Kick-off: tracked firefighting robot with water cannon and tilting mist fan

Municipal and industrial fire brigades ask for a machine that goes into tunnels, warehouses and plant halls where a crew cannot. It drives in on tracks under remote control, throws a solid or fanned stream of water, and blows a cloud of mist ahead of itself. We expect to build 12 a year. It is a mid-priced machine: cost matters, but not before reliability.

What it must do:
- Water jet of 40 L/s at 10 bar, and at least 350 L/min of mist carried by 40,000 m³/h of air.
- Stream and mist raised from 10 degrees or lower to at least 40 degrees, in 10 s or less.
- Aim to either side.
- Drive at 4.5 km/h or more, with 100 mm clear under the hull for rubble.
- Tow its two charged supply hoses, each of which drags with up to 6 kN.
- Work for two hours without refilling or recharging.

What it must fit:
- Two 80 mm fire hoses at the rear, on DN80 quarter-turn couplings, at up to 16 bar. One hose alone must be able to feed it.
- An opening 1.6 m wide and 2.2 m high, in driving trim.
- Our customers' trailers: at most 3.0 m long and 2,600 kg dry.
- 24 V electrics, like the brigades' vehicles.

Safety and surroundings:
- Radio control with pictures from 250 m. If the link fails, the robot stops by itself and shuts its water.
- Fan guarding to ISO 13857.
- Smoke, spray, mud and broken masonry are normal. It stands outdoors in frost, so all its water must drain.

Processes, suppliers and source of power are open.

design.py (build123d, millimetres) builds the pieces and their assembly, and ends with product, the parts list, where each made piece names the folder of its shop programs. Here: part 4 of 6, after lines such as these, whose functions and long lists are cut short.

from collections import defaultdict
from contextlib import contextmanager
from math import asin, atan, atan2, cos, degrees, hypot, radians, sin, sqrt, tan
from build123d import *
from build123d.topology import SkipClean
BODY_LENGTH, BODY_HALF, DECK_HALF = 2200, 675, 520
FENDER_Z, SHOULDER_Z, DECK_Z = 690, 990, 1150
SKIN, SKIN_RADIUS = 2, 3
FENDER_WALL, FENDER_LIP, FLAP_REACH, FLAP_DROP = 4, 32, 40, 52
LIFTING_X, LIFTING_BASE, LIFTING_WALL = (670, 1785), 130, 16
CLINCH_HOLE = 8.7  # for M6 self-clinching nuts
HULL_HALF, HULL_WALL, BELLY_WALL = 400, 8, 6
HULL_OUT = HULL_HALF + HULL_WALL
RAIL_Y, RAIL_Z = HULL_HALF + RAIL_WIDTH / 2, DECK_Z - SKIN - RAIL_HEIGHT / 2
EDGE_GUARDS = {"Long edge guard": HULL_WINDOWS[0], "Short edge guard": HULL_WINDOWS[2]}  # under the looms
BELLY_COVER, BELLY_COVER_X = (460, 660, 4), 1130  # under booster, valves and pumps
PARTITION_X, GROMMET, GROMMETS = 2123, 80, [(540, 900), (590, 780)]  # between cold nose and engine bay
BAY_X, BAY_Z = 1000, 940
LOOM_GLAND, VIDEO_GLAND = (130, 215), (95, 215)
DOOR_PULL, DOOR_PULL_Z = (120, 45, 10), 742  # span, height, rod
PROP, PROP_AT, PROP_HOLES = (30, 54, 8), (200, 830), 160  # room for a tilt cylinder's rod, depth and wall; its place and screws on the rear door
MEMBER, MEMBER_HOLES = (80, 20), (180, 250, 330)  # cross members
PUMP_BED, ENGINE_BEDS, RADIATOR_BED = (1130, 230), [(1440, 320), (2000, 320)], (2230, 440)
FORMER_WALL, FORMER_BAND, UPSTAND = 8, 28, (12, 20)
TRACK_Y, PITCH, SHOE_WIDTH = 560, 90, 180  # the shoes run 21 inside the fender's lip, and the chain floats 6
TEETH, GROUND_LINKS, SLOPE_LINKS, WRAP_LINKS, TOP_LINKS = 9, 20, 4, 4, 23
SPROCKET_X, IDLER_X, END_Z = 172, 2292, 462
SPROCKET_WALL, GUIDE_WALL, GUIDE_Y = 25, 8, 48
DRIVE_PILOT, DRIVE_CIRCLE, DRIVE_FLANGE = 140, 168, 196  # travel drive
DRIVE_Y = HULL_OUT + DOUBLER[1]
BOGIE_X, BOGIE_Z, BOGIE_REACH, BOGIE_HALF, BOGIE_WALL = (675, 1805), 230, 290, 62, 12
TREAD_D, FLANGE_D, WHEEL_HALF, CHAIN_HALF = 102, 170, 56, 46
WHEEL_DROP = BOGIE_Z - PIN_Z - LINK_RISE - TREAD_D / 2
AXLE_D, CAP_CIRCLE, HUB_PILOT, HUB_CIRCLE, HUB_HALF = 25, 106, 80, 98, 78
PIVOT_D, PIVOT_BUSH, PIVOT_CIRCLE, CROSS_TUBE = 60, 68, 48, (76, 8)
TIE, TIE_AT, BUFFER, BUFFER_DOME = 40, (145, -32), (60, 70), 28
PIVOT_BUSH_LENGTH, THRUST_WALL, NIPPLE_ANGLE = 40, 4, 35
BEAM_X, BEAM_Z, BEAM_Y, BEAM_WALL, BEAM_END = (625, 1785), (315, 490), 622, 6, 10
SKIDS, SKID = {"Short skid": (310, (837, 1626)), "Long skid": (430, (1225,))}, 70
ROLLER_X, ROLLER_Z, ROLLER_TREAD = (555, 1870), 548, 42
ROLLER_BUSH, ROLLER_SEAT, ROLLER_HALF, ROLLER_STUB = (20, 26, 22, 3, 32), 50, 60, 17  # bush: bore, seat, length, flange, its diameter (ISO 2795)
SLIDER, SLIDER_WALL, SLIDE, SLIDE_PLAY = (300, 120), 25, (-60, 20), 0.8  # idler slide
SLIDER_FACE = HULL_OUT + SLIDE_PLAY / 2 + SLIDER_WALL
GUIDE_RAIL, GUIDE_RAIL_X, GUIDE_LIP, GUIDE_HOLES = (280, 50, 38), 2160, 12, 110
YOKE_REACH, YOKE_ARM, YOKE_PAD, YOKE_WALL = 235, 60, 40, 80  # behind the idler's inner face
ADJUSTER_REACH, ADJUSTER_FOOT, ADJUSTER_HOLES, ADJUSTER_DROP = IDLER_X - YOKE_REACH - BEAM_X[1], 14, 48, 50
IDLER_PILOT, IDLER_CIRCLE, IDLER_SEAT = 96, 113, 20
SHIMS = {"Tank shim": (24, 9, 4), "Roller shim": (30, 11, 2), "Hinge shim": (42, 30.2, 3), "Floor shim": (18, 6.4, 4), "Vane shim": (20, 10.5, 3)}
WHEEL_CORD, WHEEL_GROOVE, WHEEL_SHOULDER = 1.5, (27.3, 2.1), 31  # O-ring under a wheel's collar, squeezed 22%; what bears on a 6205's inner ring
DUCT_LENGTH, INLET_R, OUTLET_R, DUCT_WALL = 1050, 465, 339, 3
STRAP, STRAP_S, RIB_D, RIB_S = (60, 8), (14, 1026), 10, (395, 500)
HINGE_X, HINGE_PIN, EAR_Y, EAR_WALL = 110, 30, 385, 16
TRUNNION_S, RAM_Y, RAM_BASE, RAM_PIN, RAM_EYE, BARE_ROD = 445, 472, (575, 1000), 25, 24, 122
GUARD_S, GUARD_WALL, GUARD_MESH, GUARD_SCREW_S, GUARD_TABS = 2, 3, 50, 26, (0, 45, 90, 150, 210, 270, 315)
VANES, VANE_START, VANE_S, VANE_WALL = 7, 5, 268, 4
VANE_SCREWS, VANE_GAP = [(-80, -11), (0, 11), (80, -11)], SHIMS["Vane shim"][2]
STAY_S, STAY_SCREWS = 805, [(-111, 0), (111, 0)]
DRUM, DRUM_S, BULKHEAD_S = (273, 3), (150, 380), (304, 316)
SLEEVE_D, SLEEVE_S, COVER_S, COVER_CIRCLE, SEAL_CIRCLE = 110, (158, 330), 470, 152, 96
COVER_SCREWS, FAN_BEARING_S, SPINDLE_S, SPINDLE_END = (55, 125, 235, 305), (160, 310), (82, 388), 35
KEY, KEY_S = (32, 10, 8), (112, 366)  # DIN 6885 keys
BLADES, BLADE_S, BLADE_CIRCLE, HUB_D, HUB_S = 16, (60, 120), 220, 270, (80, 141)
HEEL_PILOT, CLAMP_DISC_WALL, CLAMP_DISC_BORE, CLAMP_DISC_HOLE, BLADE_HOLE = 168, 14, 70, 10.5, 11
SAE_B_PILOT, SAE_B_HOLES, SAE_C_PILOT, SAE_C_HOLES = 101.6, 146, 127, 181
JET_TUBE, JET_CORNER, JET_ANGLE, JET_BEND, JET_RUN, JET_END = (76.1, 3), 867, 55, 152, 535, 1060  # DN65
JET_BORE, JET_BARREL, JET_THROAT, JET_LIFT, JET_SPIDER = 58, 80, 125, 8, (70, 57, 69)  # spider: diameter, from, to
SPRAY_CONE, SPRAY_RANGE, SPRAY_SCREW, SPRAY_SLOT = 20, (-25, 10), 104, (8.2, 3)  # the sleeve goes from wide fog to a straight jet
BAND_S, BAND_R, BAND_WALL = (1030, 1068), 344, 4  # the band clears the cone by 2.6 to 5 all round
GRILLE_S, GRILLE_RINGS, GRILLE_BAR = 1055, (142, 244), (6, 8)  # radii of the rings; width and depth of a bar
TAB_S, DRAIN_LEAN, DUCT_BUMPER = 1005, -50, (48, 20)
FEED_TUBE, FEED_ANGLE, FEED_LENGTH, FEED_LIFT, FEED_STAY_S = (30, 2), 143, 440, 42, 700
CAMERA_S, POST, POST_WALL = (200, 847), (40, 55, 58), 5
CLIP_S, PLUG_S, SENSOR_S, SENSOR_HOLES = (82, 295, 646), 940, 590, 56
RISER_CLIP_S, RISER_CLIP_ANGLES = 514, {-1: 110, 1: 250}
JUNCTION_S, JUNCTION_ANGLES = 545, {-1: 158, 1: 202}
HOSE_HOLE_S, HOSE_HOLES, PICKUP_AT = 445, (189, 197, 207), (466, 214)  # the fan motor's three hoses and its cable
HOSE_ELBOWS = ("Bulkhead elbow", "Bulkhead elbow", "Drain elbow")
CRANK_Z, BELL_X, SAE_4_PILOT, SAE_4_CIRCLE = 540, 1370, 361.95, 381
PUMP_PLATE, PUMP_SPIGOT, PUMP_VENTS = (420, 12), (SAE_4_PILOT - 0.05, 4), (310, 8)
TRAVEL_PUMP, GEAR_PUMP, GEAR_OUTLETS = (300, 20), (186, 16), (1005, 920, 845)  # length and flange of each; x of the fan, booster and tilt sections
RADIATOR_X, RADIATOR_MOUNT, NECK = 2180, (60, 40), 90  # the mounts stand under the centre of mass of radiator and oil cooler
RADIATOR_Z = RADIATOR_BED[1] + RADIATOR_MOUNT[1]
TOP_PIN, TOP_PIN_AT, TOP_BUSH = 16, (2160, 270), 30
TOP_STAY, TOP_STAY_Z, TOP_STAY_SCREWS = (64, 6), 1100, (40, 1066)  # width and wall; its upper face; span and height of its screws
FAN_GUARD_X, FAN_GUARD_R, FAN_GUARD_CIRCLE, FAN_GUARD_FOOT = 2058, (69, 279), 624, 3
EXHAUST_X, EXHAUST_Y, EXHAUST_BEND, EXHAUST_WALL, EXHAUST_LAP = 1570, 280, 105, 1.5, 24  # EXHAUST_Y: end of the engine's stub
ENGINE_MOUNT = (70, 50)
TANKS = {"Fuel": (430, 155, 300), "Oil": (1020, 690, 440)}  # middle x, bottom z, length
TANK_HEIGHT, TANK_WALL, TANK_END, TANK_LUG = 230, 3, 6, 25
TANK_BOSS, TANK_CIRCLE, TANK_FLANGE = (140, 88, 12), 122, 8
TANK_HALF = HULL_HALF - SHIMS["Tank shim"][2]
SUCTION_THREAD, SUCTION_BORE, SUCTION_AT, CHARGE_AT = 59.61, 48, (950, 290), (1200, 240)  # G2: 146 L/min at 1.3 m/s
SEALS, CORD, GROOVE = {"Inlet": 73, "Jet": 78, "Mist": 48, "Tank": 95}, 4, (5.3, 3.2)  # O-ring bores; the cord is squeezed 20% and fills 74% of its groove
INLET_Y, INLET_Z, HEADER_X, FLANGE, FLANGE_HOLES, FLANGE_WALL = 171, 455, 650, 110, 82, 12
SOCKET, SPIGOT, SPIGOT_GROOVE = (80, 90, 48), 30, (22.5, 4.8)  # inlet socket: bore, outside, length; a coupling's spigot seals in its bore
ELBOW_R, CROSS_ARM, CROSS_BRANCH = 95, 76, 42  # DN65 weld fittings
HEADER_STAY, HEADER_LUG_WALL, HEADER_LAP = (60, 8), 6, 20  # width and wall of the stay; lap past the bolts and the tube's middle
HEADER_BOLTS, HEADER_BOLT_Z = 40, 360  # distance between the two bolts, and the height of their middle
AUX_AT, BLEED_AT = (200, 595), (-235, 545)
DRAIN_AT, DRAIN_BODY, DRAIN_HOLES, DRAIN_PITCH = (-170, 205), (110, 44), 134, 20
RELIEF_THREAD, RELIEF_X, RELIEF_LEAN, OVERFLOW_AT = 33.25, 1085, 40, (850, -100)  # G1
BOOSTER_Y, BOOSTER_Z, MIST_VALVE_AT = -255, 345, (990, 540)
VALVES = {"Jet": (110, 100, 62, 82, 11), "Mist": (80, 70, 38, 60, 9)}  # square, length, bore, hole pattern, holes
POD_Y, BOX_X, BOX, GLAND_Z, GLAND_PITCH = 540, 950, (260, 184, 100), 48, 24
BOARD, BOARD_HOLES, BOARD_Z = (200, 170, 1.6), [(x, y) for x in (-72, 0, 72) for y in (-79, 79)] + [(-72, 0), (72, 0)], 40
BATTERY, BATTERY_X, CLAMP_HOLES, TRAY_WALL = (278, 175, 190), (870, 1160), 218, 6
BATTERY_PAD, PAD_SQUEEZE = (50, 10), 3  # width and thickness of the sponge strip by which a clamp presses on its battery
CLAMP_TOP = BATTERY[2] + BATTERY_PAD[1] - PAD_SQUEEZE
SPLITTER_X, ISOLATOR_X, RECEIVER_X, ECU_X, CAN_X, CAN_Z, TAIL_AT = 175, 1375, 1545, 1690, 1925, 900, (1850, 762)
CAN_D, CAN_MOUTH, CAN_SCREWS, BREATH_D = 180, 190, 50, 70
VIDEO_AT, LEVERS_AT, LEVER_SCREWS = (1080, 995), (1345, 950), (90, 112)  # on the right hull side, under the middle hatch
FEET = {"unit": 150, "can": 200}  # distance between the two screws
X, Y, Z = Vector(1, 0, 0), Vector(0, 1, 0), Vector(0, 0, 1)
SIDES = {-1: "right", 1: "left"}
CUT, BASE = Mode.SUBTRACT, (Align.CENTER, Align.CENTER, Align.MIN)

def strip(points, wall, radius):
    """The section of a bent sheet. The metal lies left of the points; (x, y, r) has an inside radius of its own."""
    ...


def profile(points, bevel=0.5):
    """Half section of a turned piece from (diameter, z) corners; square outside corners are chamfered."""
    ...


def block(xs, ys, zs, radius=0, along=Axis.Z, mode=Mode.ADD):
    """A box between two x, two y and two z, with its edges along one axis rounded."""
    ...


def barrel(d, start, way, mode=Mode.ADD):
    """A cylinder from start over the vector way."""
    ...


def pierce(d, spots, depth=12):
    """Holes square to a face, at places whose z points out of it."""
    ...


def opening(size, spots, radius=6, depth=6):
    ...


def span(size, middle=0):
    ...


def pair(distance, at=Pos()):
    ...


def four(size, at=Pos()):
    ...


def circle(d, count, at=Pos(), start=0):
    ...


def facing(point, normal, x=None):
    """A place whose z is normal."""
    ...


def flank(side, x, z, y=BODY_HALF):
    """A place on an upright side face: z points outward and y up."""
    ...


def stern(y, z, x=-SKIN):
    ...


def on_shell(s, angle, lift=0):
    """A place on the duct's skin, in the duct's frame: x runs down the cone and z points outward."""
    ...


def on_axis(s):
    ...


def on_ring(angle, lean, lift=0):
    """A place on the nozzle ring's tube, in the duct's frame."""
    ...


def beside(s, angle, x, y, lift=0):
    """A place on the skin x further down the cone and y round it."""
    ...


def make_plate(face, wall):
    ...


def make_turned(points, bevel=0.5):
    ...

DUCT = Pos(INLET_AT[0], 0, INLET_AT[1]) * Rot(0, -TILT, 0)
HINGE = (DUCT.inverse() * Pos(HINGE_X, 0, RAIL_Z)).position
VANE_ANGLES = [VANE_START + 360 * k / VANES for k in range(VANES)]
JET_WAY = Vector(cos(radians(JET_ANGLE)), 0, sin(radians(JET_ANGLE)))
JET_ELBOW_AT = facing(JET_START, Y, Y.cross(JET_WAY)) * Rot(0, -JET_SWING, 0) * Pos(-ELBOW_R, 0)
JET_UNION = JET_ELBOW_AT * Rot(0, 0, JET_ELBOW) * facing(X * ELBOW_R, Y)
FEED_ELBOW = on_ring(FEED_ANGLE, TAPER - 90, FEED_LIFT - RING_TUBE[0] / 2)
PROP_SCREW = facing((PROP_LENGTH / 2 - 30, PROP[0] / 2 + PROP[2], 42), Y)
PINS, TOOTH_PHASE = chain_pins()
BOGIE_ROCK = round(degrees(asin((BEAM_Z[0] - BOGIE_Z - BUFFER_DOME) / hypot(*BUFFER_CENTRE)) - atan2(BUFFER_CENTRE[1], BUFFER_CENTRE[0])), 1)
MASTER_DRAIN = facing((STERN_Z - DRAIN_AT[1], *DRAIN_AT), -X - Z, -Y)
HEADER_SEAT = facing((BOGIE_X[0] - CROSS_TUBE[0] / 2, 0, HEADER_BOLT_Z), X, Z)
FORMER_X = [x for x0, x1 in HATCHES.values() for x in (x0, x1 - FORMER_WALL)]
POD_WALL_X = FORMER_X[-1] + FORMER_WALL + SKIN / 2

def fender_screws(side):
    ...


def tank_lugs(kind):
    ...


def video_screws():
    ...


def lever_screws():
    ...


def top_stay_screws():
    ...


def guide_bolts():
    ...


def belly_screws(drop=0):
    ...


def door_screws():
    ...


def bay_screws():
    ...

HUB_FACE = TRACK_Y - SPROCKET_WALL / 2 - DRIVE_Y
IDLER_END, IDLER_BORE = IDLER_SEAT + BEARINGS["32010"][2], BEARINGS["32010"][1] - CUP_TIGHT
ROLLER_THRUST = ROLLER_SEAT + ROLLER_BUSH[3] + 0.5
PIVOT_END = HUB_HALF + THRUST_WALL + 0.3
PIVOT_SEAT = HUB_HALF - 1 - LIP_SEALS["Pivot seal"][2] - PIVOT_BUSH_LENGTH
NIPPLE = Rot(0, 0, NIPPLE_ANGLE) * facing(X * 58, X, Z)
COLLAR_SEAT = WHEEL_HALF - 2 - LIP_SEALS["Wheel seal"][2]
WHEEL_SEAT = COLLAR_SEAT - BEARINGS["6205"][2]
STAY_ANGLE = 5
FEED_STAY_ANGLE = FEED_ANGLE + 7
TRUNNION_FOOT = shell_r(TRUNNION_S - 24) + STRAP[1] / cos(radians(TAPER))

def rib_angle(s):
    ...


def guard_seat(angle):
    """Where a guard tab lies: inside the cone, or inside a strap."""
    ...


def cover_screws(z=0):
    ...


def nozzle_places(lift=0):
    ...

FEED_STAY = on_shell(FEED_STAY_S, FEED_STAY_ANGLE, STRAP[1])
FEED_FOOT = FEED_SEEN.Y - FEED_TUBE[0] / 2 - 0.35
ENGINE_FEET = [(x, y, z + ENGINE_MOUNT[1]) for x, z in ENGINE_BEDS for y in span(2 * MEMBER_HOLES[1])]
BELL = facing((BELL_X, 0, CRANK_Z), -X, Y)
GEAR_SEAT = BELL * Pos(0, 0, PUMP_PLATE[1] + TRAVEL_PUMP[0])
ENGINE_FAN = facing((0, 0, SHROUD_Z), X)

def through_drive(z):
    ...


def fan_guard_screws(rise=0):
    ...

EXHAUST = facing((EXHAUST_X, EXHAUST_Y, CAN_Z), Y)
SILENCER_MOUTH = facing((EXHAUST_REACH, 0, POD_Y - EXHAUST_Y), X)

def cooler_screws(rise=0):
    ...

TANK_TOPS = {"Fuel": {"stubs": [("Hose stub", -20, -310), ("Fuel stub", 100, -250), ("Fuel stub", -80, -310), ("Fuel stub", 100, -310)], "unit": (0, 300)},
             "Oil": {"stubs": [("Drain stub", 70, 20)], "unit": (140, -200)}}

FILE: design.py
def make_can(side):
    """Air cleaner (right) or silencer (left): a drum on a pedestal, which stands on z = 0."""
    rise = CAN_Z - FENDER_Z
    with BuildPart() as can:
        block(span(120), span(FEET["can"] + 22), (0, 5), 6)
        block(span(60), span(50), (5, rise))
        revolve(Pos(0, 0, rise) * (Rot(0, 90, 0) * profile([(0, -150), (BREATH_D - 4, -150), (BREATH_D - 4, -CAN_MOUTH), (BREATH_D, -CAN_MOUTH), (BREATH_D, -165), (CAN_D, -165, 14), (CAN_D, 165, 14), (0, 165)], 0)), Axis((0, 0, rise), X))
        if side > 0:
            x, z = TAIL_AT[0] - CAN_X, TAIL_AT[1] - FENDER_Z
            barrel(BREATH_D + 4, (x, 0, rise), Z * (z - rise - 38))
            barrel(BREATH_D, (x, 0, z), Y * (BODY_HALF - POD_Y + 10))
            barrel(BREATH_D - 4, (x, 40, z), Y * 200, CUT)
        else:
            barrel(BREATH_D, (160, 0, rise), X * 30)
        pierce(6.6, four((CAN_SCREWS, FEET["can"])), 6)
    return can.part


def make_battery():
    length, width, height = BATTERY
    with BuildPart() as battery:
        block(span(length), span(width), (0, height), 6)
        for x in span(length - 60):
            barrel(18, (x, -55, height), Z * 18)
    return battery.part


def make_terminal_boot():
    """z = 0 is the top of the post."""
    return make_turned([(17.7, -18), (30, -18), (30, 4), (16, 14), (11, 14), (11, 0), (17.7, 0)], 0)


def make_battery_tray():
    with BuildPart() as tray:
        block((BATTERY_X[0] - BATTERY[0] / 2 - 12, BATTERY_X[1] + BATTERY[0] / 2 + 12), span(CLAMP_HOLES + 22), (0, TRAY_WALL), 8)
        opening((BATTERY[0] + 0.6, BATTERY[1] + 0.6), [Pos(x, 0) for x in BATTERY_X], 5, 10)
        pierce(6.6, [Pos(x, y) for x in BATTERY_X for y in span(CLAMP_HOLES)])
    return tray.part


def make_battery_clamp():
    half, top, end = BATTERY[1] / 2 + 4, CLAMP_TOP - TRAY_WALL, CLAMP_HOLES / 2 + 11
    with BuildPart() as clamp:
        extrude(Plane.YZ * strip([(-end, 0), (-half, 0), (-half, top), (half, top), (half, 0), (end, 0)], 2, 2), 25, both=True)
        pierce(6.6, [Pos(0, y) for y in span(CLAMP_HOLES)], 3)
    return clamp.part


def make_battery_pad():
    """Stuck under a battery clamp, whose inside is z = 0"""
    width, thickness = BATTERY_PAD
    with BuildPart() as pad:
        block(span(width), span(BATTERY[1]), (-thickness, 0))
    return pad.part


def make_sealed_unit(length, height):
    """A potted unit on two lugs; it stands on z = 0."""
    with BuildPart() as unit:
        block(span(length), span(FEET["unit"] - 30), (0, height), 8)
        block(span(30), span(FEET["unit"] + 20), (0, 5), 6)
        pierce(6.6, [Pos(0, y) for y in span(FEET["unit"])], 6)
    return unit.part


GLANDS = [GLAND_PITCH * k for k in range(-3, 4)]
LID_HOLES = (BOX[0] - 16, BOX[1] - 16)


def make_control_box():
    """Die-cast box with seven glands in each end; it stands on z = 0."""
    length, width, height = BOX
    with BuildPart() as box:
        block(span(length), span(width), (0, height), 8)
        block(span(length - 6), span(width - 6), (3, height), 5, mode=CUT)
        with Locations(*four(LID_HOLES, Pos(0, 0, height - 25))):
            Cylinder(7.5, 25, align=BASE)
        with Locations(*[(x, y, 3) for x, y in BOARD_HOLES]):
            Cylinder(3.5, BOARD_Z - 3, align=BASE)
        for way in SIDES:
            for x in span(length - 40):
                block(span(24, x), (way * (width / 2 - 1), way * (width / 2 + 22)), (0, 5))
            ends = [facing((way * length / 2, y, GLAND_Z), X * way) for y in GLANDS]
            with Locations(*ends):
                Cylinder(10, 22, align=BASE)
            pierce(11, ends, 22)
        pierce(6.6, four((length - 40, width + 24)), 6)
        pierce(4, four(LID_HOLES, Pos(0, 0, height)), 14)
        pierce(3, [Pos(x, y, BOARD_Z) for x, y in BOARD_HOLES], 9)
    return box.part


def make_control_box_lid():
    with BuildPart() as lid:
        block(span(BOX[0]), span(BOX[1]), (0, 4), 8)
        pierce(4.5, four(LID_HOLES))
    return lid.part


def make_controller_board():
    with BuildPart() as board:
        with BuildSketch():
            Rectangle(*BOARD[:2])
            with Locations(*BOARD_HOLES):
                Circle(1.6, mode=CUT)
        extrude(amount=BOARD[2])
    return board.part


# ======================================================================== Fasteners
FASTENERS = {"Bolt": "ISO4017", "Socket screw": "ISO4762", "Button screw": "ISO7380", "Tapping screw": "TAPPING"}
HEXAGONS = {6: (10, 4), 8: (13, 5.3), 10: (16, 6.4), 12: (18, 7.5), 16: (24, 10), 20: (30, 12.5), 30: (41, 9)}
SOCKET_HEADS = {3: 5.5, 4: 7, 6: 10, 8: 13, 10: 16, 12: 18, 16: 24}
BUTTON_HEADS = {4.2: (8, 3.5), 5: (9.5, 2.75), 6: (10.5, 3.3), 8: (14, 4.4), 10: (17.5, 5.5)}
WASHER_M10 = (20, 10.5, 2)  # ISO 7089


def make_screw(name):
    kind, _, size = name.rpartition(" ")
    d, length = (float(v) for v in size.lstrip("M").split("x"))
    with BuildPart() as screw:
        barrel(d, (0, 0, 0), Z * -length)
        if kind == "Bolt":
            with BuildSketch():
                RegularPolygon(HEXAGONS[d][0] / 2, 6, major_radius=False)
            extrude(amount=HEXAGONS[d][1])
        else:
            head, height = (SOCKET_HEADS[d], d) if kind == "Socket screw" else BUTTON_HEADS[d]
            revolve(profile([(0, 0), (head, 0), (head, height, d / 10 if kind == "Socket screw" else 0.8 * height), (0, height)], 0), Axis.Z)
            with BuildSketch(Plane.XY.offset(height)):
                RegularPolygon(0.3 * d, 6, major_radius=False)
            extrude(amount=-height / 2, mode=CUT)
    return screw.part


def make_nut(d, height, collar=0):
    """collar: the height of a lock nut's nylon ring."""
    with BuildPart() as nut:
        with BuildSketch():
            RegularPolygon(HEXAGONS[d][0] / 2, 6, major_radius=False)
            Circle(d / 2, mode=CUT)
        extrude(amount=height)
        if collar:
            revolve(profile([(d, height), (1.4 * d, height), (1.3 * d, height + collar), (d, height + collar)], 0), Axis.Z)
    return nut.part


def make_clinch_nut():
    return make_turned([(6, -0.9), (CLINCH_HOLE, -0.9), (CLINCH_HOLE, 0), (11, 0), (11, 4), (6, 4)], 0)


def make_gland():
    with BuildPart() as gland:
        revolve(profile([(8, -8), (16, -8), (16, 0), (15.2, 0), (15.2, 5.5), (21.2, 5.5), (21.2, 20), (15.2, 25), (8, 25)], 0), Axis.Z)
        add(make_plate(Face(Wire.make_polygon([spot.position for spot in circle(21.9, 6)]), [Wire.make_circle(4)]), 3.5))
    return gland.part


def make_o_ring(bore, cord=CORD):
    with BuildPart() as ring:
        Torus((bore + cord) / 2, cord / 2)
    return ring.part


# ======================================================================== Assembly, step by step
# Screws without a lock nut are set with medium threadlocker, and the threads in the water lines with pipe sealant.
places, bodies, joins, order = defaultdict(list), defaultdict(list, hull=[]), [], []
bench = [order]


def place(name, spot, on):
    places[name].append(spot)
    bodies[on].append(copy := f"{name}-{len(places[name])}")
    return copy


def step(names, way, travel):
    """way is a direction, a list of moves from the place outward, a word for what is closed in place, or None for the first piece."""
    how = {} if way is None else {"in_place": way} if isinstance(way, str) else {"path": way} if isinstance(way, list) else {"from": way.normalized(), "travel": travel}
    bench[-1].append({"put": names, **how})


def outward(spot):
    return spot.z_axis.direction


def put(name, spot, way=outward, travel=150, on="hull", **joined):
    """One copy in a step of its own; weld=[...] and press=[...] name what it is joined to."""
    copy = place(name, spot, on)
    step([copy], way(spot) if callable(way) else way, travel)
    joins.extend([copy, other, how] for how, others in joined.items() for other in others)
    return copy


def screws(name, spots, on="hull", travel=None, singly=False, then=()):
    """Screws go in along their axes; those that point the same way share a step, unless room is tight. then: the rest of the way out."""
    steps, travel = defaultdict(list), travel or float(name.rpartition("x")[2]) + 4
    for k, spot in enumerate(spots):
        steps[k * singly, tuple(round(v, 5) + 0 for v in outward(spot))].append(place(name, spot, on))
    for (_, way), names in steps.items():
        step(names, [Vector(way) * travel, *then] if then else Vector(way), travel)


def unit(spot, way, travel, *halves):
    """A bought unit: (name, body) of its fixed and its moving half."""
    names = [place(name, spot, on) for name, on in halves]
    step(names, way, travel)
    return names


@contextmanager
def group(name, way, travel=300):
    """What is built aside first, and then fitted as one."""
    bench.append([])
    yield
    steps = bench.pop()
    bench[-1].append({"group": name, "steps": steps})
    step(["@" + name], way, travel)


def lift(spot, z):
    return spot * Pos(0, 0, z)


def flip(spot, z=0):
    return spot * Pos(0, 0, z) * Rot(180, 0, 0)


def half_turn(side, x=0, y=0, z=0):
    """A piece drawn for the left side, on either side."""
    return Pos(x, side * y, z) * Rot(0, 0, 90 - 90 * side)


def sideways(side):
    """Over the fender's upstand into a side pod."""
    return [Z * 30, Y * (side * 330)]


def bearing(size, spot, way, inside, outside, seat=None, shaft=None):
    """The ring that turns is pressed in its seat or on its shaft; the other slides in and is trapped."""
    inner, outer = unit(spot, way, 110, (f"Bearing {size} inner ring", inside), (f"Bearing {size} outer ring", outside))
    joins.append([outer, seat, "press"] if seat else [inner, shaft, "press"])


def clinch(sheet, spots, wall, on="hull"):
    """Nuts pressed into the far face of a sheet."""
    for spot in spots:
        put("Clinch nut", flip(spot, -wall), travel=10, on=on, press=[sheet])


def lip_seal(name, mouth, seat, on):
    """Packed with grease, and pressed in until its back lies at mouth."""
    put(name, flip(mouth), outward(mouth), 30, on=on, press=[seat])


def o_ring(kind, face):
    put(f"{kind} O-ring", lift(face, GROOVE[1] / 2), travel=15)


def gland(spot, wall, on="hull", travel=15, then=()):
    put("Cable gland", spot, travel=15, on=on)
    screws("Gland nut", [flip(spot, -wall)], on, travel, then=then)


joints, stops, couples, followers, loops, drives = [], [], [], [], [], []


def joint(name, kind, on, at, axis, **more):
    joints.append({"name": name, "type": kind, "on": on, "moves": name, "at": Vector(at), "axis": axis, **more})


def weld_hull():
    belly = put("Belly", Pos(), None)
    walls = {side: put("Hull side", Pos(0, side * (HULL_HALF + HULL_WALL / 2)), Y * side, weld=[belly]) for side in SIDES}
    both = list(walls.values())
    put("Rear wall", Pos(), -X, weld=[belly, *both])
    tubes = [put("Cross tube", flank(1, x, BOGIE_Z, -HULL_OUT), Y, 900, weld=both) for x in BOGIE_X]
    put("Header stay", HEADER_SEAT, Z, 950, weld=tubes[:1])
    for x, z in (PUMP_BED, *ENGINE_BEDS, RADIATOR_BED):
        put("Cross member", Pos(x, 0, z - MEMBER[1] / 2), Z, 950, weld=both)
    with group("partition", Z, 1000):
        partition = put("Partition", Pos(), None, weld=[belly, *both])
        clinch(partition, fan_guard_screws(), SKIN)
    for side, wall in walls.items():
        out, beam_y = Y * side, side * (HULL_OUT + BEAM_Y) / 2
        for x, tube in zip(BOGIE_X, tubes):
            put("Bogie pivot", flank(side, x, BOGIE_Z, TRACK_Y), weld=[tube, wall])
        put("Doubler", flank(side, SPROCKET_X, END_Z, HULL_OUT), weld=[wall])
        put("Cylinder stud", flank(side, *RAM_BASE, HULL_OUT), weld=[wall])
        rail = put("Top rail", Pos(0, side * RAIL_Y, RAIL_Z), Z, weld=[wall])
        put("Hinge boss", flank(side, HINGE_X, RAIL_Z, HULL_HALF), weld=[rail])
        for x in LIFTING_X:
            put("Lifting eye", Pos(x, side * RAIL_Y, DECK_Z - SKIN), Z, weld=[rail])
        bottom = put("Beam bottom", Pos(0, beam_y, BEAM_Z[0]), out, 250, weld=[wall])
        ribs = [put("Beam rib", Pos(x, side * TRACK_Y, BEAM_Z[0] + BEAM_WALL) * Rot(0, 0, turn), out, weld=[bottom]) for x, turn in zip(BEAM_X, (180, 0))]
        ends = [put("Beam end", half_turn(side, x - side * BEAM_END / 2), [Z * 70, out * 250], weld=[wall, bottom, rib]) for x, rib in zip((BEAM_X[0] + BEAM_END / 2, BEAM_X[1] - BEAM_END / 2), ribs)]
        top = put("Beam top", Pos(0, beam_y, BEAM_Z[1] - BEAM_WALL), out, 250, weld=[wall, *ends])
        for name, (_, xs) in SKIDS.items():
            for x in xs:
                put(name, Pos(x, side * (BEAM_Y - SKID / 2 - 6), BEAM_Z[1] + SKID / 2), Z, weld=[top])
        put("Beam face", Pos(0, side * (BEAM_Y + HULL_WALL / 2)), out, weld=[top, bottom, *ends])
        with group(f"{SIDES[side]} fender", out):
            fender = put(f"{SIDES[side].title()} fender", Pos(), None, weld=[wall])
            clinch(fender, [spot for spots in fender_screws(side).values() for spot in spots], FENDER_WALL)
        formers = [put("Former", half_turn(side, x + FORMER_WALL / 2), out, 300, weld=[wall, fender]) for x in FORMER_X]
        put("Pod wall", half_turn(side, POD_WALL_X), X, weld=formers[-1:])
        put("Upstand", Pos(0, side * (BODY_HALF - SKIN - UPSTAND[0] / 2), FENDER_Z), out, weld=[fender])


def fit_tank(kind, unit_name):
    x, z, _ = TANKS[kind]
    floor, top = Pos(x, 0, z), Pos(x, 0, z + TANK_HEIGHT)
    with group(f"{kind.lower()} tank", Z, 1450 - z):
        trough = put(f"{kind} trough", floor, None)
        if kind == "Oil":
            put("Oil baffle", floor * Pos(0, 100, TANK_WALL), Z, 250, weld=[trough])
            put("Suction stub", flip(Pos(*SUCTION_AT, z)), weld=[trough])
            put("Hose stub", flip(Pos(*CHARGE_AT, z)), weld=[trough])
        lid = put(f"{kind} lid", lift(top, -TANK_WALL), weld=[trough])
        for side in SIDES:
            put(f"{kind} tank end", floor * Pos(0, side * (TANK_HALF - TANK_END / 2)), Y * side, weld=[trough, lid])
        for k, (name, *at) in enumerate(TANK_TOPS[kind]["stubs"], 1):
            if kind == "Fuel" and k == len(TANK_TOPS[kind]["stubs"]):
                with group("fuel pick-up", Z, 250):
                    stub = put(name, top * Pos(*at), None, weld=[lid])
                    put("Dip tube", flip(top * Pos(*at), -TANK_WALL), weld=[stub])
            else:
                put(name, top * Pos(*at), weld=[lid])
        put("Tank boss", boss := top * Pos(*TANK_TOPS[kind]["unit"]), weld=[lid])
        o_ring("Tank", seat := lift(boss, TANK_BOSS[2]))
        put(unit_name, seat, travel=240)
        screws("Socket screw M6x16", circle(TANK_CIRCLE, 3, lift(seat, TANK_FLANGE)))
        if kind == "Oil":
            put("Suction valve", flip(Pos(*SUCTION_AT, z)))
    lugs = [flank(side, *lug, TANK_HALF) for side in SIDES for lug in tank_lugs(kind)]
    for lug in lugs:
        put("Tank shim", lug, Z, 60)
    screws("Bolt M8x20", [flip(lug, -TANK_END) for lug in lugs])


def fit_bogie(side, x, name, numbers):
    out, centre = Y * side, flank(side, x, BOGIE_Z, TRACK_Y)
    face = BOGIE_HALF + BOGIE_WALL
    joint(name, "hinge", "hull", centre.position, Y, range=[-BOGIE_ROCK, BOGIE_ROCK])
    put("Thrust washer", flip(centre, THRUST_WALL - PIVOT_END), out, 200)
    with group(name, out, 180):
        hub = put("Bogie hub", centre, None, on=name)
        for end in (centre, flip(centre)):
            put("Bogie bush", lift(end, PIVOT_SEAT), on=name, press=[hub])
            lip_seal("Pivot seal", lift(end, HUB_HALF - 0.5), hub, name)
        put("Grease nipple", centre * NIPPLE, travel=20, on=name)
        put("Bogie plate", lift(centre, -face), -out, on=name)
        ties = pair(2 * TIE_AT[0], centre * Pos(0, TIE_AT[1]))
        for tie in ties:
            put("Bogie tie", tie, on=name)
        screws("Socket screw M8x25", circle(HUB_CIRCLE, 4, flip(centre, -face), 45), name)
        screws("Bolt M12x30", [flip(tie, -face) for tie in ties], name)
        axles = [flank(side, x + reach, BOGIE_Z - WHEEL_DROP, TRACK_Y) for reach in span(2 * BOGIE_REACH)]
        for axle, number in zip(axles, numbers):
            wheel = f"{SIDES[side]} road wheel {number}"
            joint(wheel, "hinge", name, axle.position, Y)
            with group(wheel, out, 180):
                rim = put("Road wheel", axle, None, on=wheel)
                for end in (axle, flip(axle)):
                    if end is not axle:
                        put("Wheel sleeve", end, on=name)
                    bearing("6205", lift(end, WHEEL_SEAT), outward(end), name, wheel, rim)
                    put("Wheel collar", lift(end, COLLAR_SEAT), on=name)
                    put("Wheel O-ring", lift(end, BOGIE_HALF - WHEEL_GROOVE[1] / 2), travel=15, on=name)
                    lip_seal("Wheel seal", lift(end, WHEEL_HALF - 1), rim, wheel)
        put("Bogie plate", lift(centre, BOGIE_HALF), on=name)
        screws("Socket screw M8x25", circle(HUB_CIRCLE, 4, lift(centre, face), 45), name)
        screws("Bolt M12x30", [lift(tie, face) for tie in ties], name)
        for axle in axles:
            put("Wheel axle", axle, travel=170, on=name)
            put("End washer", flip(axle, -face), travel=20, on=name)
            screws("Bolt M12x30", [flip(axle, -face - 6)], name)
            put("Axle cap", lift(axle, face), on=name)
            screws("Button screw M8x16", circle(CAP_CIRCLE, 4, lift(axle, face + 8)), name)
        for way in SIDES:
            buffer = put("Bogie buffer", Pos(x + way * TIE_AT[0], side * TRACK_Y, BOGIE_Z + TIE_AT[1] + TIE / 2), on=name)
            stops.append({"joint": name, "at": -way * BOGIE_ROCK, "between": [buffer, f"Beam bottom-{1 + (side > 0)}"]})
    followers.append({"joint": name, "between": [rim, f"Track-{1 + (side > 0)}"], "toward": 1})
    put("Thrust washer", lift(centre, PIVOT_END - THRUST_WALL))
    put("Pivot ring", lift(centre, PIVOT_END))
    screws("Socket screw M6x16", circle(PIVOT_CIRCLE, 3, lift(centre, PIVOT_END + 4)))

def fit_idler(side):
    out, centre = Y * side, flank(side, IDLER_X, END_Z, TRACK_Y)
    slide, idler = f"{SIDES[side]} idler slide", f"{SIDES[side]} idler"
    foot = facing((BEAM_X[1], side * TRACK_Y, END_Z), X, Y)
    adjuster = unit(foot, X, 300, ("Track adjuster", "hull"), ("Track adjuster rod", slide))
    screws("Socket screw M10x25", pair(ADJUSTER_HOLES, foot * Pos(0, -ADJUSTER_DROP, ADJUSTER_FOOT)))
    with group(slide, [X * 10, out * 300]):
        slider = put("Slider", Pos(IDLER_X, side * (SLIDER_FACE - SLIDER_WALL / 2), END_Z), None, on=slide)
        yoke = put("Idler yoke", Pos(IDLER_X, side * SLIDER_FACE, END_Z) * Rot(90 - 90 * side, 0, 0), out, on=slide, weld=[slider])
        put("Idler axle", centre, on=slide, press=[yoke, slider])
    screws("Socket screw M10x60", [lift(foot, ADJUSTER_REACH + YOKE_PAD)], slide)
    for z, turn in zip(sorted({z for _, z in guide_bolts()}), (0, 180)):
        put("Guide rail", flank(side, GUIDE_RAIL_X, z, HULL_OUT) * Rot(0, 0, turn))
    screws("Bolt M12x65", [flank(side, *at, HULL_OUT + GUIDE_RAIL[2]) for at in guide_bolts()])
    for x, z in guide_bolts():
        screws("Lock nut M12", [flip(flank(side, x, z, HULL_HALF))], travel=60, then=[X * (10 if x < PARTITION_X else GUIDE_RAIL_X - 10 - x), Z * 800])
    joint(slide, "slide", "hull", centre.position, X, range=SLIDE, holds_by=adjuster)
    stops.extend({"joint": slide, "at": at, "between": adjuster} for at in SLIDE)
    joint(idler, "hinge", slide, centre.position, Y)
    face = CHAIN_HALF + GUIDE_WALL
    with group(idler, out):
        wheel = put("Idler wheel", centre, None, on=idler)
        bearing("32010", flip(centre, -IDLER_SEAT), -out, slide, idler, wheel)
        lip_seal("Idler seal", flip(centre, 1 - face), wheel, idler)
        put("Idler sleeve", centre, on=slide)
        bearing("32010", lift(centre, IDLER_SEAT), out, slide, idler, wheel)
        for end in (centre, flip(centre)):
            put("Idler disc", lift(end, CHAIN_HALF), on=idler)
        screws("Socket screw M8x25", circle(IDLER_CIRCLE, 6, flip(centre, -face)), idler)
    put("Idler washer", lift(centre, IDLER_END), on=slide)
    screws("Bolt M12x30", [lift(centre, IDLER_END + GUIDE_WALL)], slide)
    put("Idler cap", lift(centre, face), on=idler)
    screws("Socket screw M8x30", circle(IDLER_CIRCLE, 6, lift(centre, face + 5)), idler)
    return wheel


def fit_running_gear(side):
    word, out = SIDES[side], Y * side
    for x, end, way in zip(ROLLER_X, ("rear", "front"), (-X, X)):
        name, centre = f"{word} {end} roller", flank(side, x, ROLLER_Z, TRACK_Y)
        joint(name, "hinge", "hull", centre.position, Y)
        with group(name, [way * 130, out * 300]):
            put("Roller axle", centre, None)
            with group(f"{name} with bushes", out, 130):
                roller = put("Carrier roller", centre, None, on=name)
                for face in (centre, flip(centre)):
                    put("Roller bush", lift(face, ROLLER_SEAT), on=name, press=[roller])
                    lip_seal("Roller seal", lift(face, ROLLER_HALF - 0.5), roller, name)
            put("Roller washer", lift(centre, ROLLER_THRUST))
        put("Roller shim", flank(side, x, ROLLER_Z, HULL_OUT), way, 60)
        screws("Bolt M10x25", [flank(side, x, ROLLER_Z, BEAM_Y + HULL_WALL), flip(flank(side, x, ROLLER_Z, HULL_HALF))])
    name, seat = f"{word} sprocket", flank(side, SPROCKET_X, END_Z, DRIVE_Y)
    teeth = seat * Rot(0, 0, TOOTH_PHASE if side < 0 else 180 - TOOTH_PHASE)
    halves = [place("Travel drive", seat * Rot(0, 0, 90), "hull"), place("Travel drive hub", teeth, name)]
    step(halves, out, 450)
    screws("Socket screw M12x35", circle(DRIVE_CIRCLE, 8, flip(seat, HULL_HALF - DRIVE_Y), 22.5), travel=175, singly=True)
    sprocket = put("Sprocket", lift(teeth, HUB_FACE), on=name)
    put("Sprocket spacer", lift(teeth, HUB_FACE + SPROCKET_WALL), on=name)
    put("Sprocket disc", disc := lift(teeth, TRACK_Y + GUIDE_Y - DRIVE_Y), on=name)
    screws("Socket screw M12x90", circle(DRIVE_CIRCLE, TEETH, lift(disc, GUIDE_WALL)), name)
    joint(name, "hinge", "hull", (SPROCKET_X, side * TRACK_Y, END_Z), Y)
    # 20 cm3 through 30:1 gives 1,800 N m at 210 bar and 2,150 at 250; 67 L/min turn it at 112 rpm, which is 5.4 km/h on nine teeth of 90 mm.
    drives.append({"joint": name, "by": halves, "rated": 1800, "peak": 2150, "speed": 670, "brake": True})
    idler = fit_idler(side)
    for x, end, numbers in zip(BOGIE_X, ("rear", "front"), ((1, 2), (3, 4))):
        fit_bogie(side, x, f"{word} {end} bogie", numbers)
    track = put("Track", Pos(0, side * TRACK_Y), "opened")
    couples.append({"follows": f"{word} idler", "drive": name, "between": [idler, sprocket], "belt": track})


def fit_valve(kind, seat, screw):
    name = f"{kind.lower()} valve"
    _, length, _, pattern, _ = VALVES[kind]
    o_ring(kind, seat)
    halves = unit(seat, [-X * 20, Z * 800], 0, (f"{kind} valve", "hull"), (f"{kind} valve ball", name))
    screws(screw, four((pattern, pattern), lift(seat, length)), travel=length + 65, singly=True)
    joint(name, "hinge", "hull", lift(seat, length / 2).position, Z, range=[-90, 0])
    # Current opens the valve and holds it; without current its spring shuts it. Either way takes 10 s, slow enough against water hammer.
    drives.append({"joint": name, "by": halves, "rated": 60, "peak": 80, "speed": 9})


JET_VALVE = stern(0, INLET_Z, HEADER_X - CROSS_ARM)
MIST_VALVE = stern(BOOSTER_Y, MIST_VALVE_AT[1], MIST_VALVE_AT[0])
RELIEF = facing((RELIEF_X, BOOSTER_Y, MIST_VALVE_AT[1]), X, (-Z).rotate(Axis.X, RELIEF_LEAN))


def fit_water():
    with group("manifold", Z, 800):
        cross = put("Weld cross", Pos(HEADER_X, 0, INLET_Z), None)
        put("Valve flange", lift(JET_VALVE, -FLANGE_WALL), weld=[cross])
        put("Header lug", lug := lift(HEADER_SEAT, SHIMS["Vane shim"][2]), -Z, weld=[cross])
        for side in SIDES:
            elbow = put("Weld elbow", Pos(HEADER_X - ELBOW_R, side * CROSS_ARM, INLET_Z) * Rot(90 - 90 * side, 0, 0), Y * side, weld=[cross])
            pipe = put("Inlet pipe", stern(side * INLET_Y, INLET_Z, HEADER_X - ELBOW_R), weld=[elbow])
            socket = put("Inlet socket", stern(side * INLET_Y, INLET_Z, HULL_WALL), weld=[pipe])
            put("Inlet flange", stern(side * INLET_Y, INLET_Z, HULL_WALL + FLANGE_WALL), weld=[socket])
        put("Strainer", Pos(HEADER_X + CROSS_BRANCH, 0, INLET_Z), X)
    for y in span(2 * INLET_Y):
        with group(f"{SIDES[1 if y > 0 else -1]} inlet", -X, 60):
            put("Inlet coupling", seat := stern(y, INLET_Z, 0), None)
            put("Inlet O-ring", flip(seat, -SPIGOT_GROOVE[0]), travel=15)
        for spot in four((FLANGE_HOLES, FLANGE_HOLES), flip(seat, -HULL_WALL - FLANGE_WALL))[::-1]:
            screws("Socket screw M10x35", [spot], then=[Y * ((spot.position.Y - y) / 4), Z * 750])
    past_elbow = [Y * 250, Z * 800]
    for seat, face in zip(pair(HEADER_BOLTS, HEADER_SEAT), pair(HEADER_BOLTS, lift(lug, HEADER_LUG_WALL))):
        put("Vane shim", seat, past_elbow)
        screws("Washer M10", [face], travel=10, then=past_elbow)
        screws("Bolt M10x25", [lift(face, WASHER_M10[2])], then=past_elbow)
    for y in span(2 * AUX_AT[0]):
        put("Quick coupling", stern(y, AUX_AT[1], 0))
        put("Bulkhead nut", flip(stern(y, AUX_AT[1], HULL_WALL)), travel=40)
    put("Bleed cock", stern(*BLEED_AT, 0))
    put("Gland nut", flip(stern(*BLEED_AT, HULL_WALL)), travel=30)
    fit_valve("Jet", JET_VALVE, "Socket screw M10x110")
    put("Booster pump", Pos(), Z, 1000)
    put("Valve block", Pos(PUMP_BED[0], -BOOSTER_Y, PUMP_BED[1]), Z, 1000)
    screws("Bolt M12x30", [Pos(PUMP_BED[0], side * y, PUMP_BED[1] + 12) for y in MEMBER_HOLES[::2] for side in SIDES])
    fit_valve("Mist", MIST_VALVE, "Socket screw M8x80")
    put("Relief valve", RELIEF, travel=30)
    put("Master drain", MASTER_DRAIN, travel=40)
    screws("Button screw M6x10", pair(DRAIN_HOLES, lift(MASTER_DRAIN, 4)))
    put("Belly cover", Pos(), -Z, 30)
    screws("Button screw M6x10", belly_screws(BELLY_COVER[2]))


def fit_engine():
    for foot in ENGINE_FEET:
        put("Engine mount", Pos(*foot) * Pos(0, 0, -ENGINE_MOUNT[1]))
    with group("power pack", Z, 950):
        put("Engine", Pos(), None)
        put("Pump plate", BELL)
        screws("Bolt M10x30", circle(SAE_4_CIRCLE, 12, lift(BELL, 12), 15))
        put("Travel pump", seat := lift(BELL, PUMP_PLATE[1]))
        screws("Socket screw M16x35", pair(SAE_C_HOLES, lift(seat, TRAVEL_PUMP[1])))
        put("Gear pump", GEAR_SEAT)
        screws("Socket screw M12x35", [GEAR_SEAT * spot for spot in through_drive(GEAR_PUMP[1])])
    screws("Bolt M12x30", [lift(Pos(*foot), 14) for foot in ENGINE_FEET])
    for side in SIDES:
        put("Fan guard", ENGINE_FAN * Rot(0, 0, 90 - 90 * side), [Y * (side * 75), Z * 700])
        put("Radiator mount", Pos(RADIATOR_BED[0], side * MEMBER_HOLES[2], RADIATOR_BED[1]))
    for spot in fan_guard_screws(FAN_GUARD_FOOT):
        screws("Button screw M6x10", [spot], then=[Y * (spot.position.Y / 2), Z * 700])
    put("Shroud seal", lift(ENGINE_FAN, PARTITION_X + SKIN / 2), travel=20)
    radiator = put("Radiator", bed := Pos(RADIATOR_X, 0, RADIATOR_Z), [X * 55, Z * 750])
    screws("Bolt M12x25", [Pos(RADIATOR_BED[0], y, RADIATOR_Z + 8) for y in span(2 * MEMBER_HOLES[2])])
    put("Oil cooler", bed, [X * 50, Z * 750])
    screws("Socket screw M8x16", [bed * spot for spot in cooler_screws(5)])
    for side, word in SIDES.items():
        with group(f"{word} radiator stay", Z, 120):
            stay = put("Radiator stay", half_turn(side, TOP_PIN_AT[0]), None)
            put("Stay bush", half_turn(side, *TOP_PIN_AT, TOP_STAY_Z - TOP_STAY[1]), -Z, 20, press=[stay, radiator])
        for at in top_stay_screws():
            put("Tank shim", flank(side, *at, TANK_HALF), Z, 120)
        screws("Bolt M8x20", [flank(side, *at, HULL_OUT) for at in top_stay_screws()])


POLES = [(x + dx, POD_Y - 55, FENDER_Z + BATTERY[2] + 18) for x in BATTERY_X for dx in span(BATTERY[0] - 60)]


def fit_pods():
    on_fender = lambda side, x: Pos(x, side * POD_Y, FENDER_Z)
    for side in SIDES:
        for name, (x0, x1, z, _) in EDGE_GUARDS.items():
            put(name, Pos((x0 + x1) / 2, side * (HULL_HALF + HULL_WALL / 2), z), sideways(side), glue=[f"Hull side-{1 + (side > 0)}"])
        for name, (y, z) in zip(("Grommet", "Loom grommet"), GROMMETS):
            put(name if side < 0 else "Blind grommet", facing((POD_WALL_X, side * y, z), X), travel=20)
        put("Rear junction box", on_fender(side, SPLITTER_X), sideways(side))
    put("Air cleaner", on_fender(-1, CAN_X), sideways(-1))
    with group("exhaust", Y, 450):
        bellows = put("Exhaust bellows", EXHAUST, None)
        bend = put("Exhaust bend", EXHAUST, weld=[bellows])
        for end, pipe in ((flip(EXHAUST), bellows), (EXHAUST * SILENCER_MOUTH, bend)):
            put("Exhaust clamp", end, travel=30, clamp=[pipe])
    put("Silencer", on_fender(1, CAN_X), [X * (EXHAUST_LAP + 6), *sideways(1)])
    put("Exhaust lagging", EXHAUST, "tied")
    with group("control box", sideways(-1)):
        put("Control box", box := on_fender(-1, BOX_X), None)
        put("Controller board", lift(box, BOARD_Z))
        screws("Socket screw M3x8", [box * Pos(x, y, BOARD_Z + BOARD[2]) for x, y in BOARD_HOLES])
        put("Control box lid", lift(box, BOX[2]))
        screws("Socket screw M4x12", four(LID_HOLES, lift(box, BOX[2] + 4)))
    put("Radio receiver", on_fender(-1, RECEIVER_X), sideways(-1))
    put("Engine controller", on_fender(-1, ECU_X), sideways(-1))
    put("Isolator", on_fender(1, ISOLATOR_X), sideways(1))
    put("Battery tray", on_fender(1, 0), sideways(1))
    for x, end in zip(BATTERY_X, ("rear", "front")):
        put("Battery", on_fender(1, x), sideways(1))
        with group(f"{end} battery clamp", [Z * 190, Y * 330]):
            clamp = put("Battery clamp", lift(on_fender(1, x), TRAY_WALL), None)
            put("Battery pad", lift(on_fender(1, x), CLAMP_TOP), -Z, 220, glue=[clamp])
    for k, pole in enumerate(POLES):
        put("Terminal boot", Pos(pole), travel=30, press=[f"Battery-{1 + k // 2}"])
    for side in SIDES:
        for kind, spots in fender_screws(side).items():
            screws("Socket screw M6x16", [lift(spot, TRAY_WALL + 2 if kind == "clamps" else 5) for spot in spots], travel=215 * (kind == "clamps"), singly=True)
    put("Video transmitter", flank(-1, *VIDEO_AT, HULL_OUT), travel=300)
    put("Lever box", flank(-1, *LEVERS_AT, HULL_OUT), travel=300)
    screws("Button screw M6x12", [flank(-1, *at, HULL_OUT + 5) for at in video_screws() + lever_screws()])
    put("Brake hand pump", flank(1, *LEVERS_AT, HULL_OUT), travel=300)
    screws("Button screw M6x12", [flank(1, *at, HULL_OUT + 5) for at in lever_screws()])
    with group("bay floor", Z, 350):
        put("Bay floor", Pos(), None)
        for side in SIDES:
            for x, y in (LOOM_GLAND, VIDEO_GLAND):
                gland(Pos(x, side * y, BAY_Z), SKIN)
    for spot in bay_screws():
        put("Floor shim", spot, Z, 250)
    screws("Button screw M6x16", [flip(spot, -SKIN) for spot in bay_screws()])
    with group("rear door", -X):
        door = put("Rear door", Pos(), None)
        put("Door pull", pull := stern(0, DOOR_PULL_Z))
        screws("Button screw M6x10", pair(DOOR_PULL[0], flip(pull, -SKIN)))
        prop = stern(*PROP_AT)
        clinch(door, pair(PROP_HOLES, prop), SKIN)
        put("Duct prop", prop)
        screws("Button screw M6x16", pair(PROP_HOLES, lift(prop, PROP[2])))
        screws("Socket screw M8x50", [prop * PROP_SCREW])
    screws("Button screw M6x10", door_screws())


AHEAD, ABOVE = outward(DUCT * on_axis(0)), outward(DUCT)


def on_strap(side, s):
    """On a strap's face, with y pointing up."""
    return DUCT * on_shell(s, 180 + 90 * side, STRAP[1]) * Rot(0, 0, 90 + 90 * side)


def riser_clip(side):
    """On the cone below a strap, with y pointing to the outlet."""
    return DUCT * on_shell(RISER_CLIP_S, RISER_CLIP_ANGLES[side], 0.04) * Rot(0, 0, -90)


def camera_place(side, s):
    foot = on_strap(side, s) * Pos(0, POST[1] / 2, POST[2] - 18)
    return facing(foot.position, ABOVE, AHEAD)


def bolt_feet(s, angles, holes, screw, gap=0, then=()):
    """Screws through the cone and the rolled feet inside it; shims fill the gap between them."""
    spots = [DUCT * beside(s, angle, *at) for angle in angles for at in holes]
    if gap:
        for spot in spots[::-1]:
            put("Vane shim", flip(spot, -DUCT_WALL - 0.11), -spot.x_axis.direction, 400, on="tilt")
    screws(screw, [lift(spot, 0.04) for spot in spots], "tilt")
    screws("Lock nut M10", [flip(spot, -DUCT_WALL - gap - VANE_WALL - 0.23) for spot in spots], "tilt", 18, singly=True, then=then)


def weld_duct():
    lower = put("Lower shell", DUCT, None, on="tilt")
    upper = put("Upper shell", DUCT, ABOVE, 500, on="tilt")
    put("Inlet rim", DUCT * on_axis(6), AHEAD, 1300, on="tilt", weld=[lower, upper])
    for side in SIDES:
        strap = put("Strap", DUCT * on_shell(0, 180 + 90 * side), on="tilt", weld=[lower, upper])
        put("Trunnion", DUCT * flank(side, TRUNNION_S, 0, TRUNNION_FOOT), on="tilt", weld=[strap])
        put("Trunnion rib", DUCT * facing(X * TRUNNION_S, X, Y * side), -AHEAD, 500, on="tilt", weld=[lower, upper])
        for s in CAMERA_S:
            put("Camera post", on_strap(side, s) * Pos(0, POST[1] / 2), on="tilt", weld=[strap])
        put("Ear", DUCT * Pos(0, side * EAR_Y), -ABOVE, on="tilt", weld=[lower])
    for name, s in zip(("Rear rib", "Front rib"), RIB_S):
        for shell, middle, way in ((upper, 180, ABOVE), (lower, 0, -ABOVE)):
            put(name, DUCT * on_axis(s) * Rot(0, 0, middle - rib_angle(s) / 2), way, 450, on="tilt", weld=[shell])
    pads = [(TAB_S, 0), (TAB_S, 180), (FEED_STAY_S, FEED_STAY_ANGLE)] + [(JUNCTION_S, angle) for angle in JUNCTION_ANGLES.values()]
    for s, angle in pads:
        put("Pad", DUCT * on_shell(s, angle), on="tilt", weld=[lower if angle else upper])
    with group("jet pipe", [outward(DUCT * facing((0, 0, 0), JET_WAY)) * 200, AHEAD * 550]):
        pipe = put("Jet pipe", DUCT, None, on="tilt")
        put("Jet nipple", DUCT * on_axis(JET_END), on="tilt", weld=[pipe])
    joins.append([pipe, lower, "weld"])  # stainless to mild steel, with 309L wire
    elbow = put("Jet elbow", DUCT * JET_ELBOW_AT, -ABOVE, on="tilt", weld=[pipe])
    put("Jet union", DUCT * JET_UNION, on="tilt", weld=[elbow])
    put("Nozzle stay", DUCT * Rot(STAY_ANGLE, 0, 0), -AHEAD, 1100, on="tilt", weld=[pipe])
    bolt_feet(STAY_S, [STAY_ANGLE], STAY_SCREWS, "Button screw M10x20")


def fit_fan():
    axis = DUCT * on_axis(0)
    with group("stator", -AHEAD, 700):
        drum = put("Drum", lift(axis, DRUM_S[0]), None, on="tilt")
        put("Bulkhead", lift(axis, BULKHEAD_S[0]), on="tilt", weld=[drum])
        for angle in VANE_ANGLES:
            put("Vane", DUCT * Rot(angle, 0, 0), on="tilt", weld=[drum])
        with group("spindle", AHEAD, 320):
            put("Bearing sleeve", axis, None, on="tilt")
            spindle = put("Spindle", axis, travel=260, on="fan")
            for s, way in zip(FAN_BEARING_S, (-AHEAD, AHEAD)):
                bearing("6208", lift(axis, s), way, "fan", "tilt", shaft=spindle)
            with group("seal cap", -AHEAD, 100):
                cap = put("Seal cap", axis, None, on="tilt")
                put("Lip seal", lift(axis, SLEEVE_S[0] - 8), -AHEAD, on="tilt", press=[cap])
            screws("Socket screw M6x16", circle(SEAL_CIRCLE, 4, flip(axis, SLEEVE_S[0] - 8)), "tilt")
        with group("coupling cover", AHEAD, 150):
            cover = put("Coupling cover", axis, None, on="tilt")
            put("Lip seal", flip(axis, SLEEVE_S[1] + 12), AHEAD, on="tilt", press=[cover])
        screws("Socket screw M10x180", [axis * spot for spot in cover_screws(COVER_S)], "tilt")
        for s, way in zip(KEY_S, (-AHEAD, AHEAD)):
            put("Key", axis * Pos(SPINDLE_END / 2 - 5, 0, s) * Rot(0, 90, 0), [-ABOVE * 8, way * 120], on="fan")
        put("Jaw coupling", axis, on="fan", press=[spindle])
        motor = unit(axis, AHEAD, 150, ("Fan motor", "tilt"), ("Fan motor shaft", "fan"))
        screws("Socket screw M12x35", pair(SAE_B_HOLES, lift(axis, COVER_S + 16)), "tilt")
    bolt_feet(VANE_S, VANE_ANGLES, VANE_SCREWS, "Button screw M10x25", VANE_GAP, [-AHEAD * 450])
    with group("rotor", -AHEAD, 200):
        put("Fan hub", axis, None, on="fan")
        for k in range(BLADES):
            put("Blade", axis * Rot(0, 0, 360 * k / BLADES), -AHEAD, on="fan")
        put("Clamp disc", flip(axis, BLADE_S[0]), on="fan")
        # Each blade is drawn out onto both shoulders before its screw is tightened to 45 N m; the rotor is then spun at 1.2 times its speed, and balanced last.
        screws("Socket screw M10x90", circle(BLADE_CIRCLE, BLADES, flip(axis, BLADE_S[0] - CLAMP_DISC_WALL)), "fan")
    put("End washer", flip(axis, HUB_S[0]), on="fan")
    screws("Bolt M12x30", [flip(axis, HUB_S[0] - 6)], "fan")
    with group("guard", -AHEAD, 150):
        guard = put("Guard", DUCT, None, on="tilt")
        put("Screen", lift(axis, GUARD_S + GUARD_WALL), on="tilt", weld=[guard])
        clinch(guard, [DUCT * guard_seat(angle) for angle in GUARD_TABS], GUARD_WALL, "tilt")
    screws("Button screw M6x16", [DUCT * on_shell(GUARD_SCREW_S, angle, 0.05) for angle in GUARD_TABS if angle not in (90, 270)], "tilt")
    screws("Button screw M6x16", [on_strap(side, GUARD_SCREW_S) for side in SIDES], "tilt")
    # It turns anticlockwise as seen from the rear, so that drag tightens the hub's bolt.
    joint("fan", "hinge", "tilt", axis.position, -AHEAD)
    # 28 cm3, direct: 92 N m at 230 bar and 100 at 250. At 2,600 rpm the blades take about 88 N m and move 42,500 m3/h through the outlet grille.
    drives.append({"joint": "fan", "by": motor, "rated": 92, "peak": 100, "speed": 15600})


FEED_END = DUCT * FEED_ELBOW * Pos(-24 - FEED_LENGTH, 0) * Rot(0, -90, 0)


def fit_nozzle():
    seat, name = DUCT * on_axis(JET_END), "spray sleeve"
    put("Nozzle gasket", seat, on="tilt")
    with group("nozzle", AHEAD, 150):
        nozzle = put("Jet nozzle", seat, None, on="tilt")
        put("Jet spider", seat, -AHEAD, on="tilt")
        put("Jet baffle", seat, on="tilt")
        put("Baffle screw", flip(seat, JET_SPIDER[1]), travel=75, on="tilt")
    put("Spray sleeve", seat, on=name)
    screw = put("Socket screw M8x16", seat * facing((JET_BARREL / 2 - SPRAY_SLOT[1] + 16, 0, SPRAY_SCREW), X), travel=20, on=name)
    joint(name, "slide", "tilt", lift(seat, SPRAY_SCREW).position, AHEAD, range=SPRAY_RANGE, holds_by=[screw, nozzle])
    stops.extend({"joint": name, "at": at, "between": [screw, nozzle]} for at in SPRAY_RANGE)


def fit_ring():
    """Comes last, as its grille bars the way to the nuts inside the cone."""
    tabs = [DUCT * on_shell(TAB_S, angle, STRAP[1]) for angle in (0, 90, 180, 270)]
    with group("nozzle ring", AHEAD, 700):
        ring = put("Nozzle ring", DUCT, None, on="tilt")
        band = put("Band", DUCT * on_axis(BAND_S[0]), -AHEAD, on="tilt", weld=[ring])
        put("Outlet grille", DUCT * on_axis(GRILLE_S), -AHEAD, on="tilt", weld=[band])
        for tab in tabs:
            put("Ring tab", tab, on="tilt", weld=[band])
        elbow = put("Feed elbow", DUCT * FEED_ELBOW, on="tilt", weld=[ring])
        pipe = put("Feed pipe", lift(FEED_END, -FEED_LENGTH), on="tilt", weld=[elbow])
        put("Feed union", FEED_END, on="tilt", weld=[pipe])
        put("Feed stay", DUCT * FEED_STAY * Pos(0, FEED_FOOT), lambda spot: -spot.y_axis.direction, on="tilt", weld=[pipe])
        screws("Mist nozzle", [DUCT * spot for spot in nozzle_places(0.1)], "tilt", 12)
        put("Drain cock", DUCT * on_ring(180, DRAIN_LEAN, 0.1), on="tilt")
    screws("Button screw M8x12", [lift(spot, 4) for spot in (*tabs[:2], tabs[3], DUCT * FEED_STAY)], "tilt")
    put("Duct bumper", lift(tabs[2], 4), travel=20, on="tilt")
    fit_nozzle()


def dress_duct():
    for angle, name in zip(HOSE_HOLES, HOSE_ELBOWS):
        nut, sag = ("Elbow nut", 0.72) if name == "Bulkhead elbow" else ("Bulkhead nut", 0.36)
        put(name, seat := DUCT * on_shell(HOSE_HOLE_S, angle, 0.04), travel=50, on="tilt")
        screws(nut, [flip(seat, -DUCT_WALL - sag)], "tilt", 115, then=[Y * (110 - seat.position.Y) + ABOVE * 30, AHEAD * 800])
    gland(DUCT * on_shell(*PICKUP_AT, 0.04), DUCT_WALL + 0.25, "tilt", 115, [AHEAD * 800])
    for side in SIDES:
        put("Ear bush", DUCT * flank(side, HINGE.X, HINGE.Z, EAR_Y + EAR_WALL / 2), on="tilt", press=[f"Ear-{1 + (side > 0)}"])
        for s in CAMERA_S:
            put("Camera", camera_place(side, s), on="tilt")
        screws("Socket screw M8x16", [flip(camera_place(side, s), -POST_WALL) for s in CAMERA_S], "tilt")
        for s in CLIP_S:
            put("Cable clip", on_strap(side, s), on="tilt")
        screws("Button screw M6x10", [lift(on_strap(side, s), 2) for s in CLIP_S], "tilt")
        put("Cable clip", clip := riser_clip(side), on="tilt")
        screws("Button screw M6x16", [lift(clip, 2)], "tilt")
        screws("Lock nut M6", [flip(clip, -DUCT_WALL - 0.1)], "tilt", 130, then=[AHEAD * 800])
        screws("Button screw M8x12", [on_strap(side, PLUG_S)], "tilt")
        put("Junction box", seat := DUCT * on_shell(JUNCTION_S, JUNCTION_ANGLES[side], STRAP[1]), on="tilt")
        screws("Socket screw M8x35", [lift(seat, 24)], "tilt")
    put("Inclinometer", on_strap(1, SENSOR_S), on="tilt")
    screws("Button screw M6x12", pair(SENSOR_HOLES, lift(on_strap(1, SENSOR_S), 4)), "tilt")
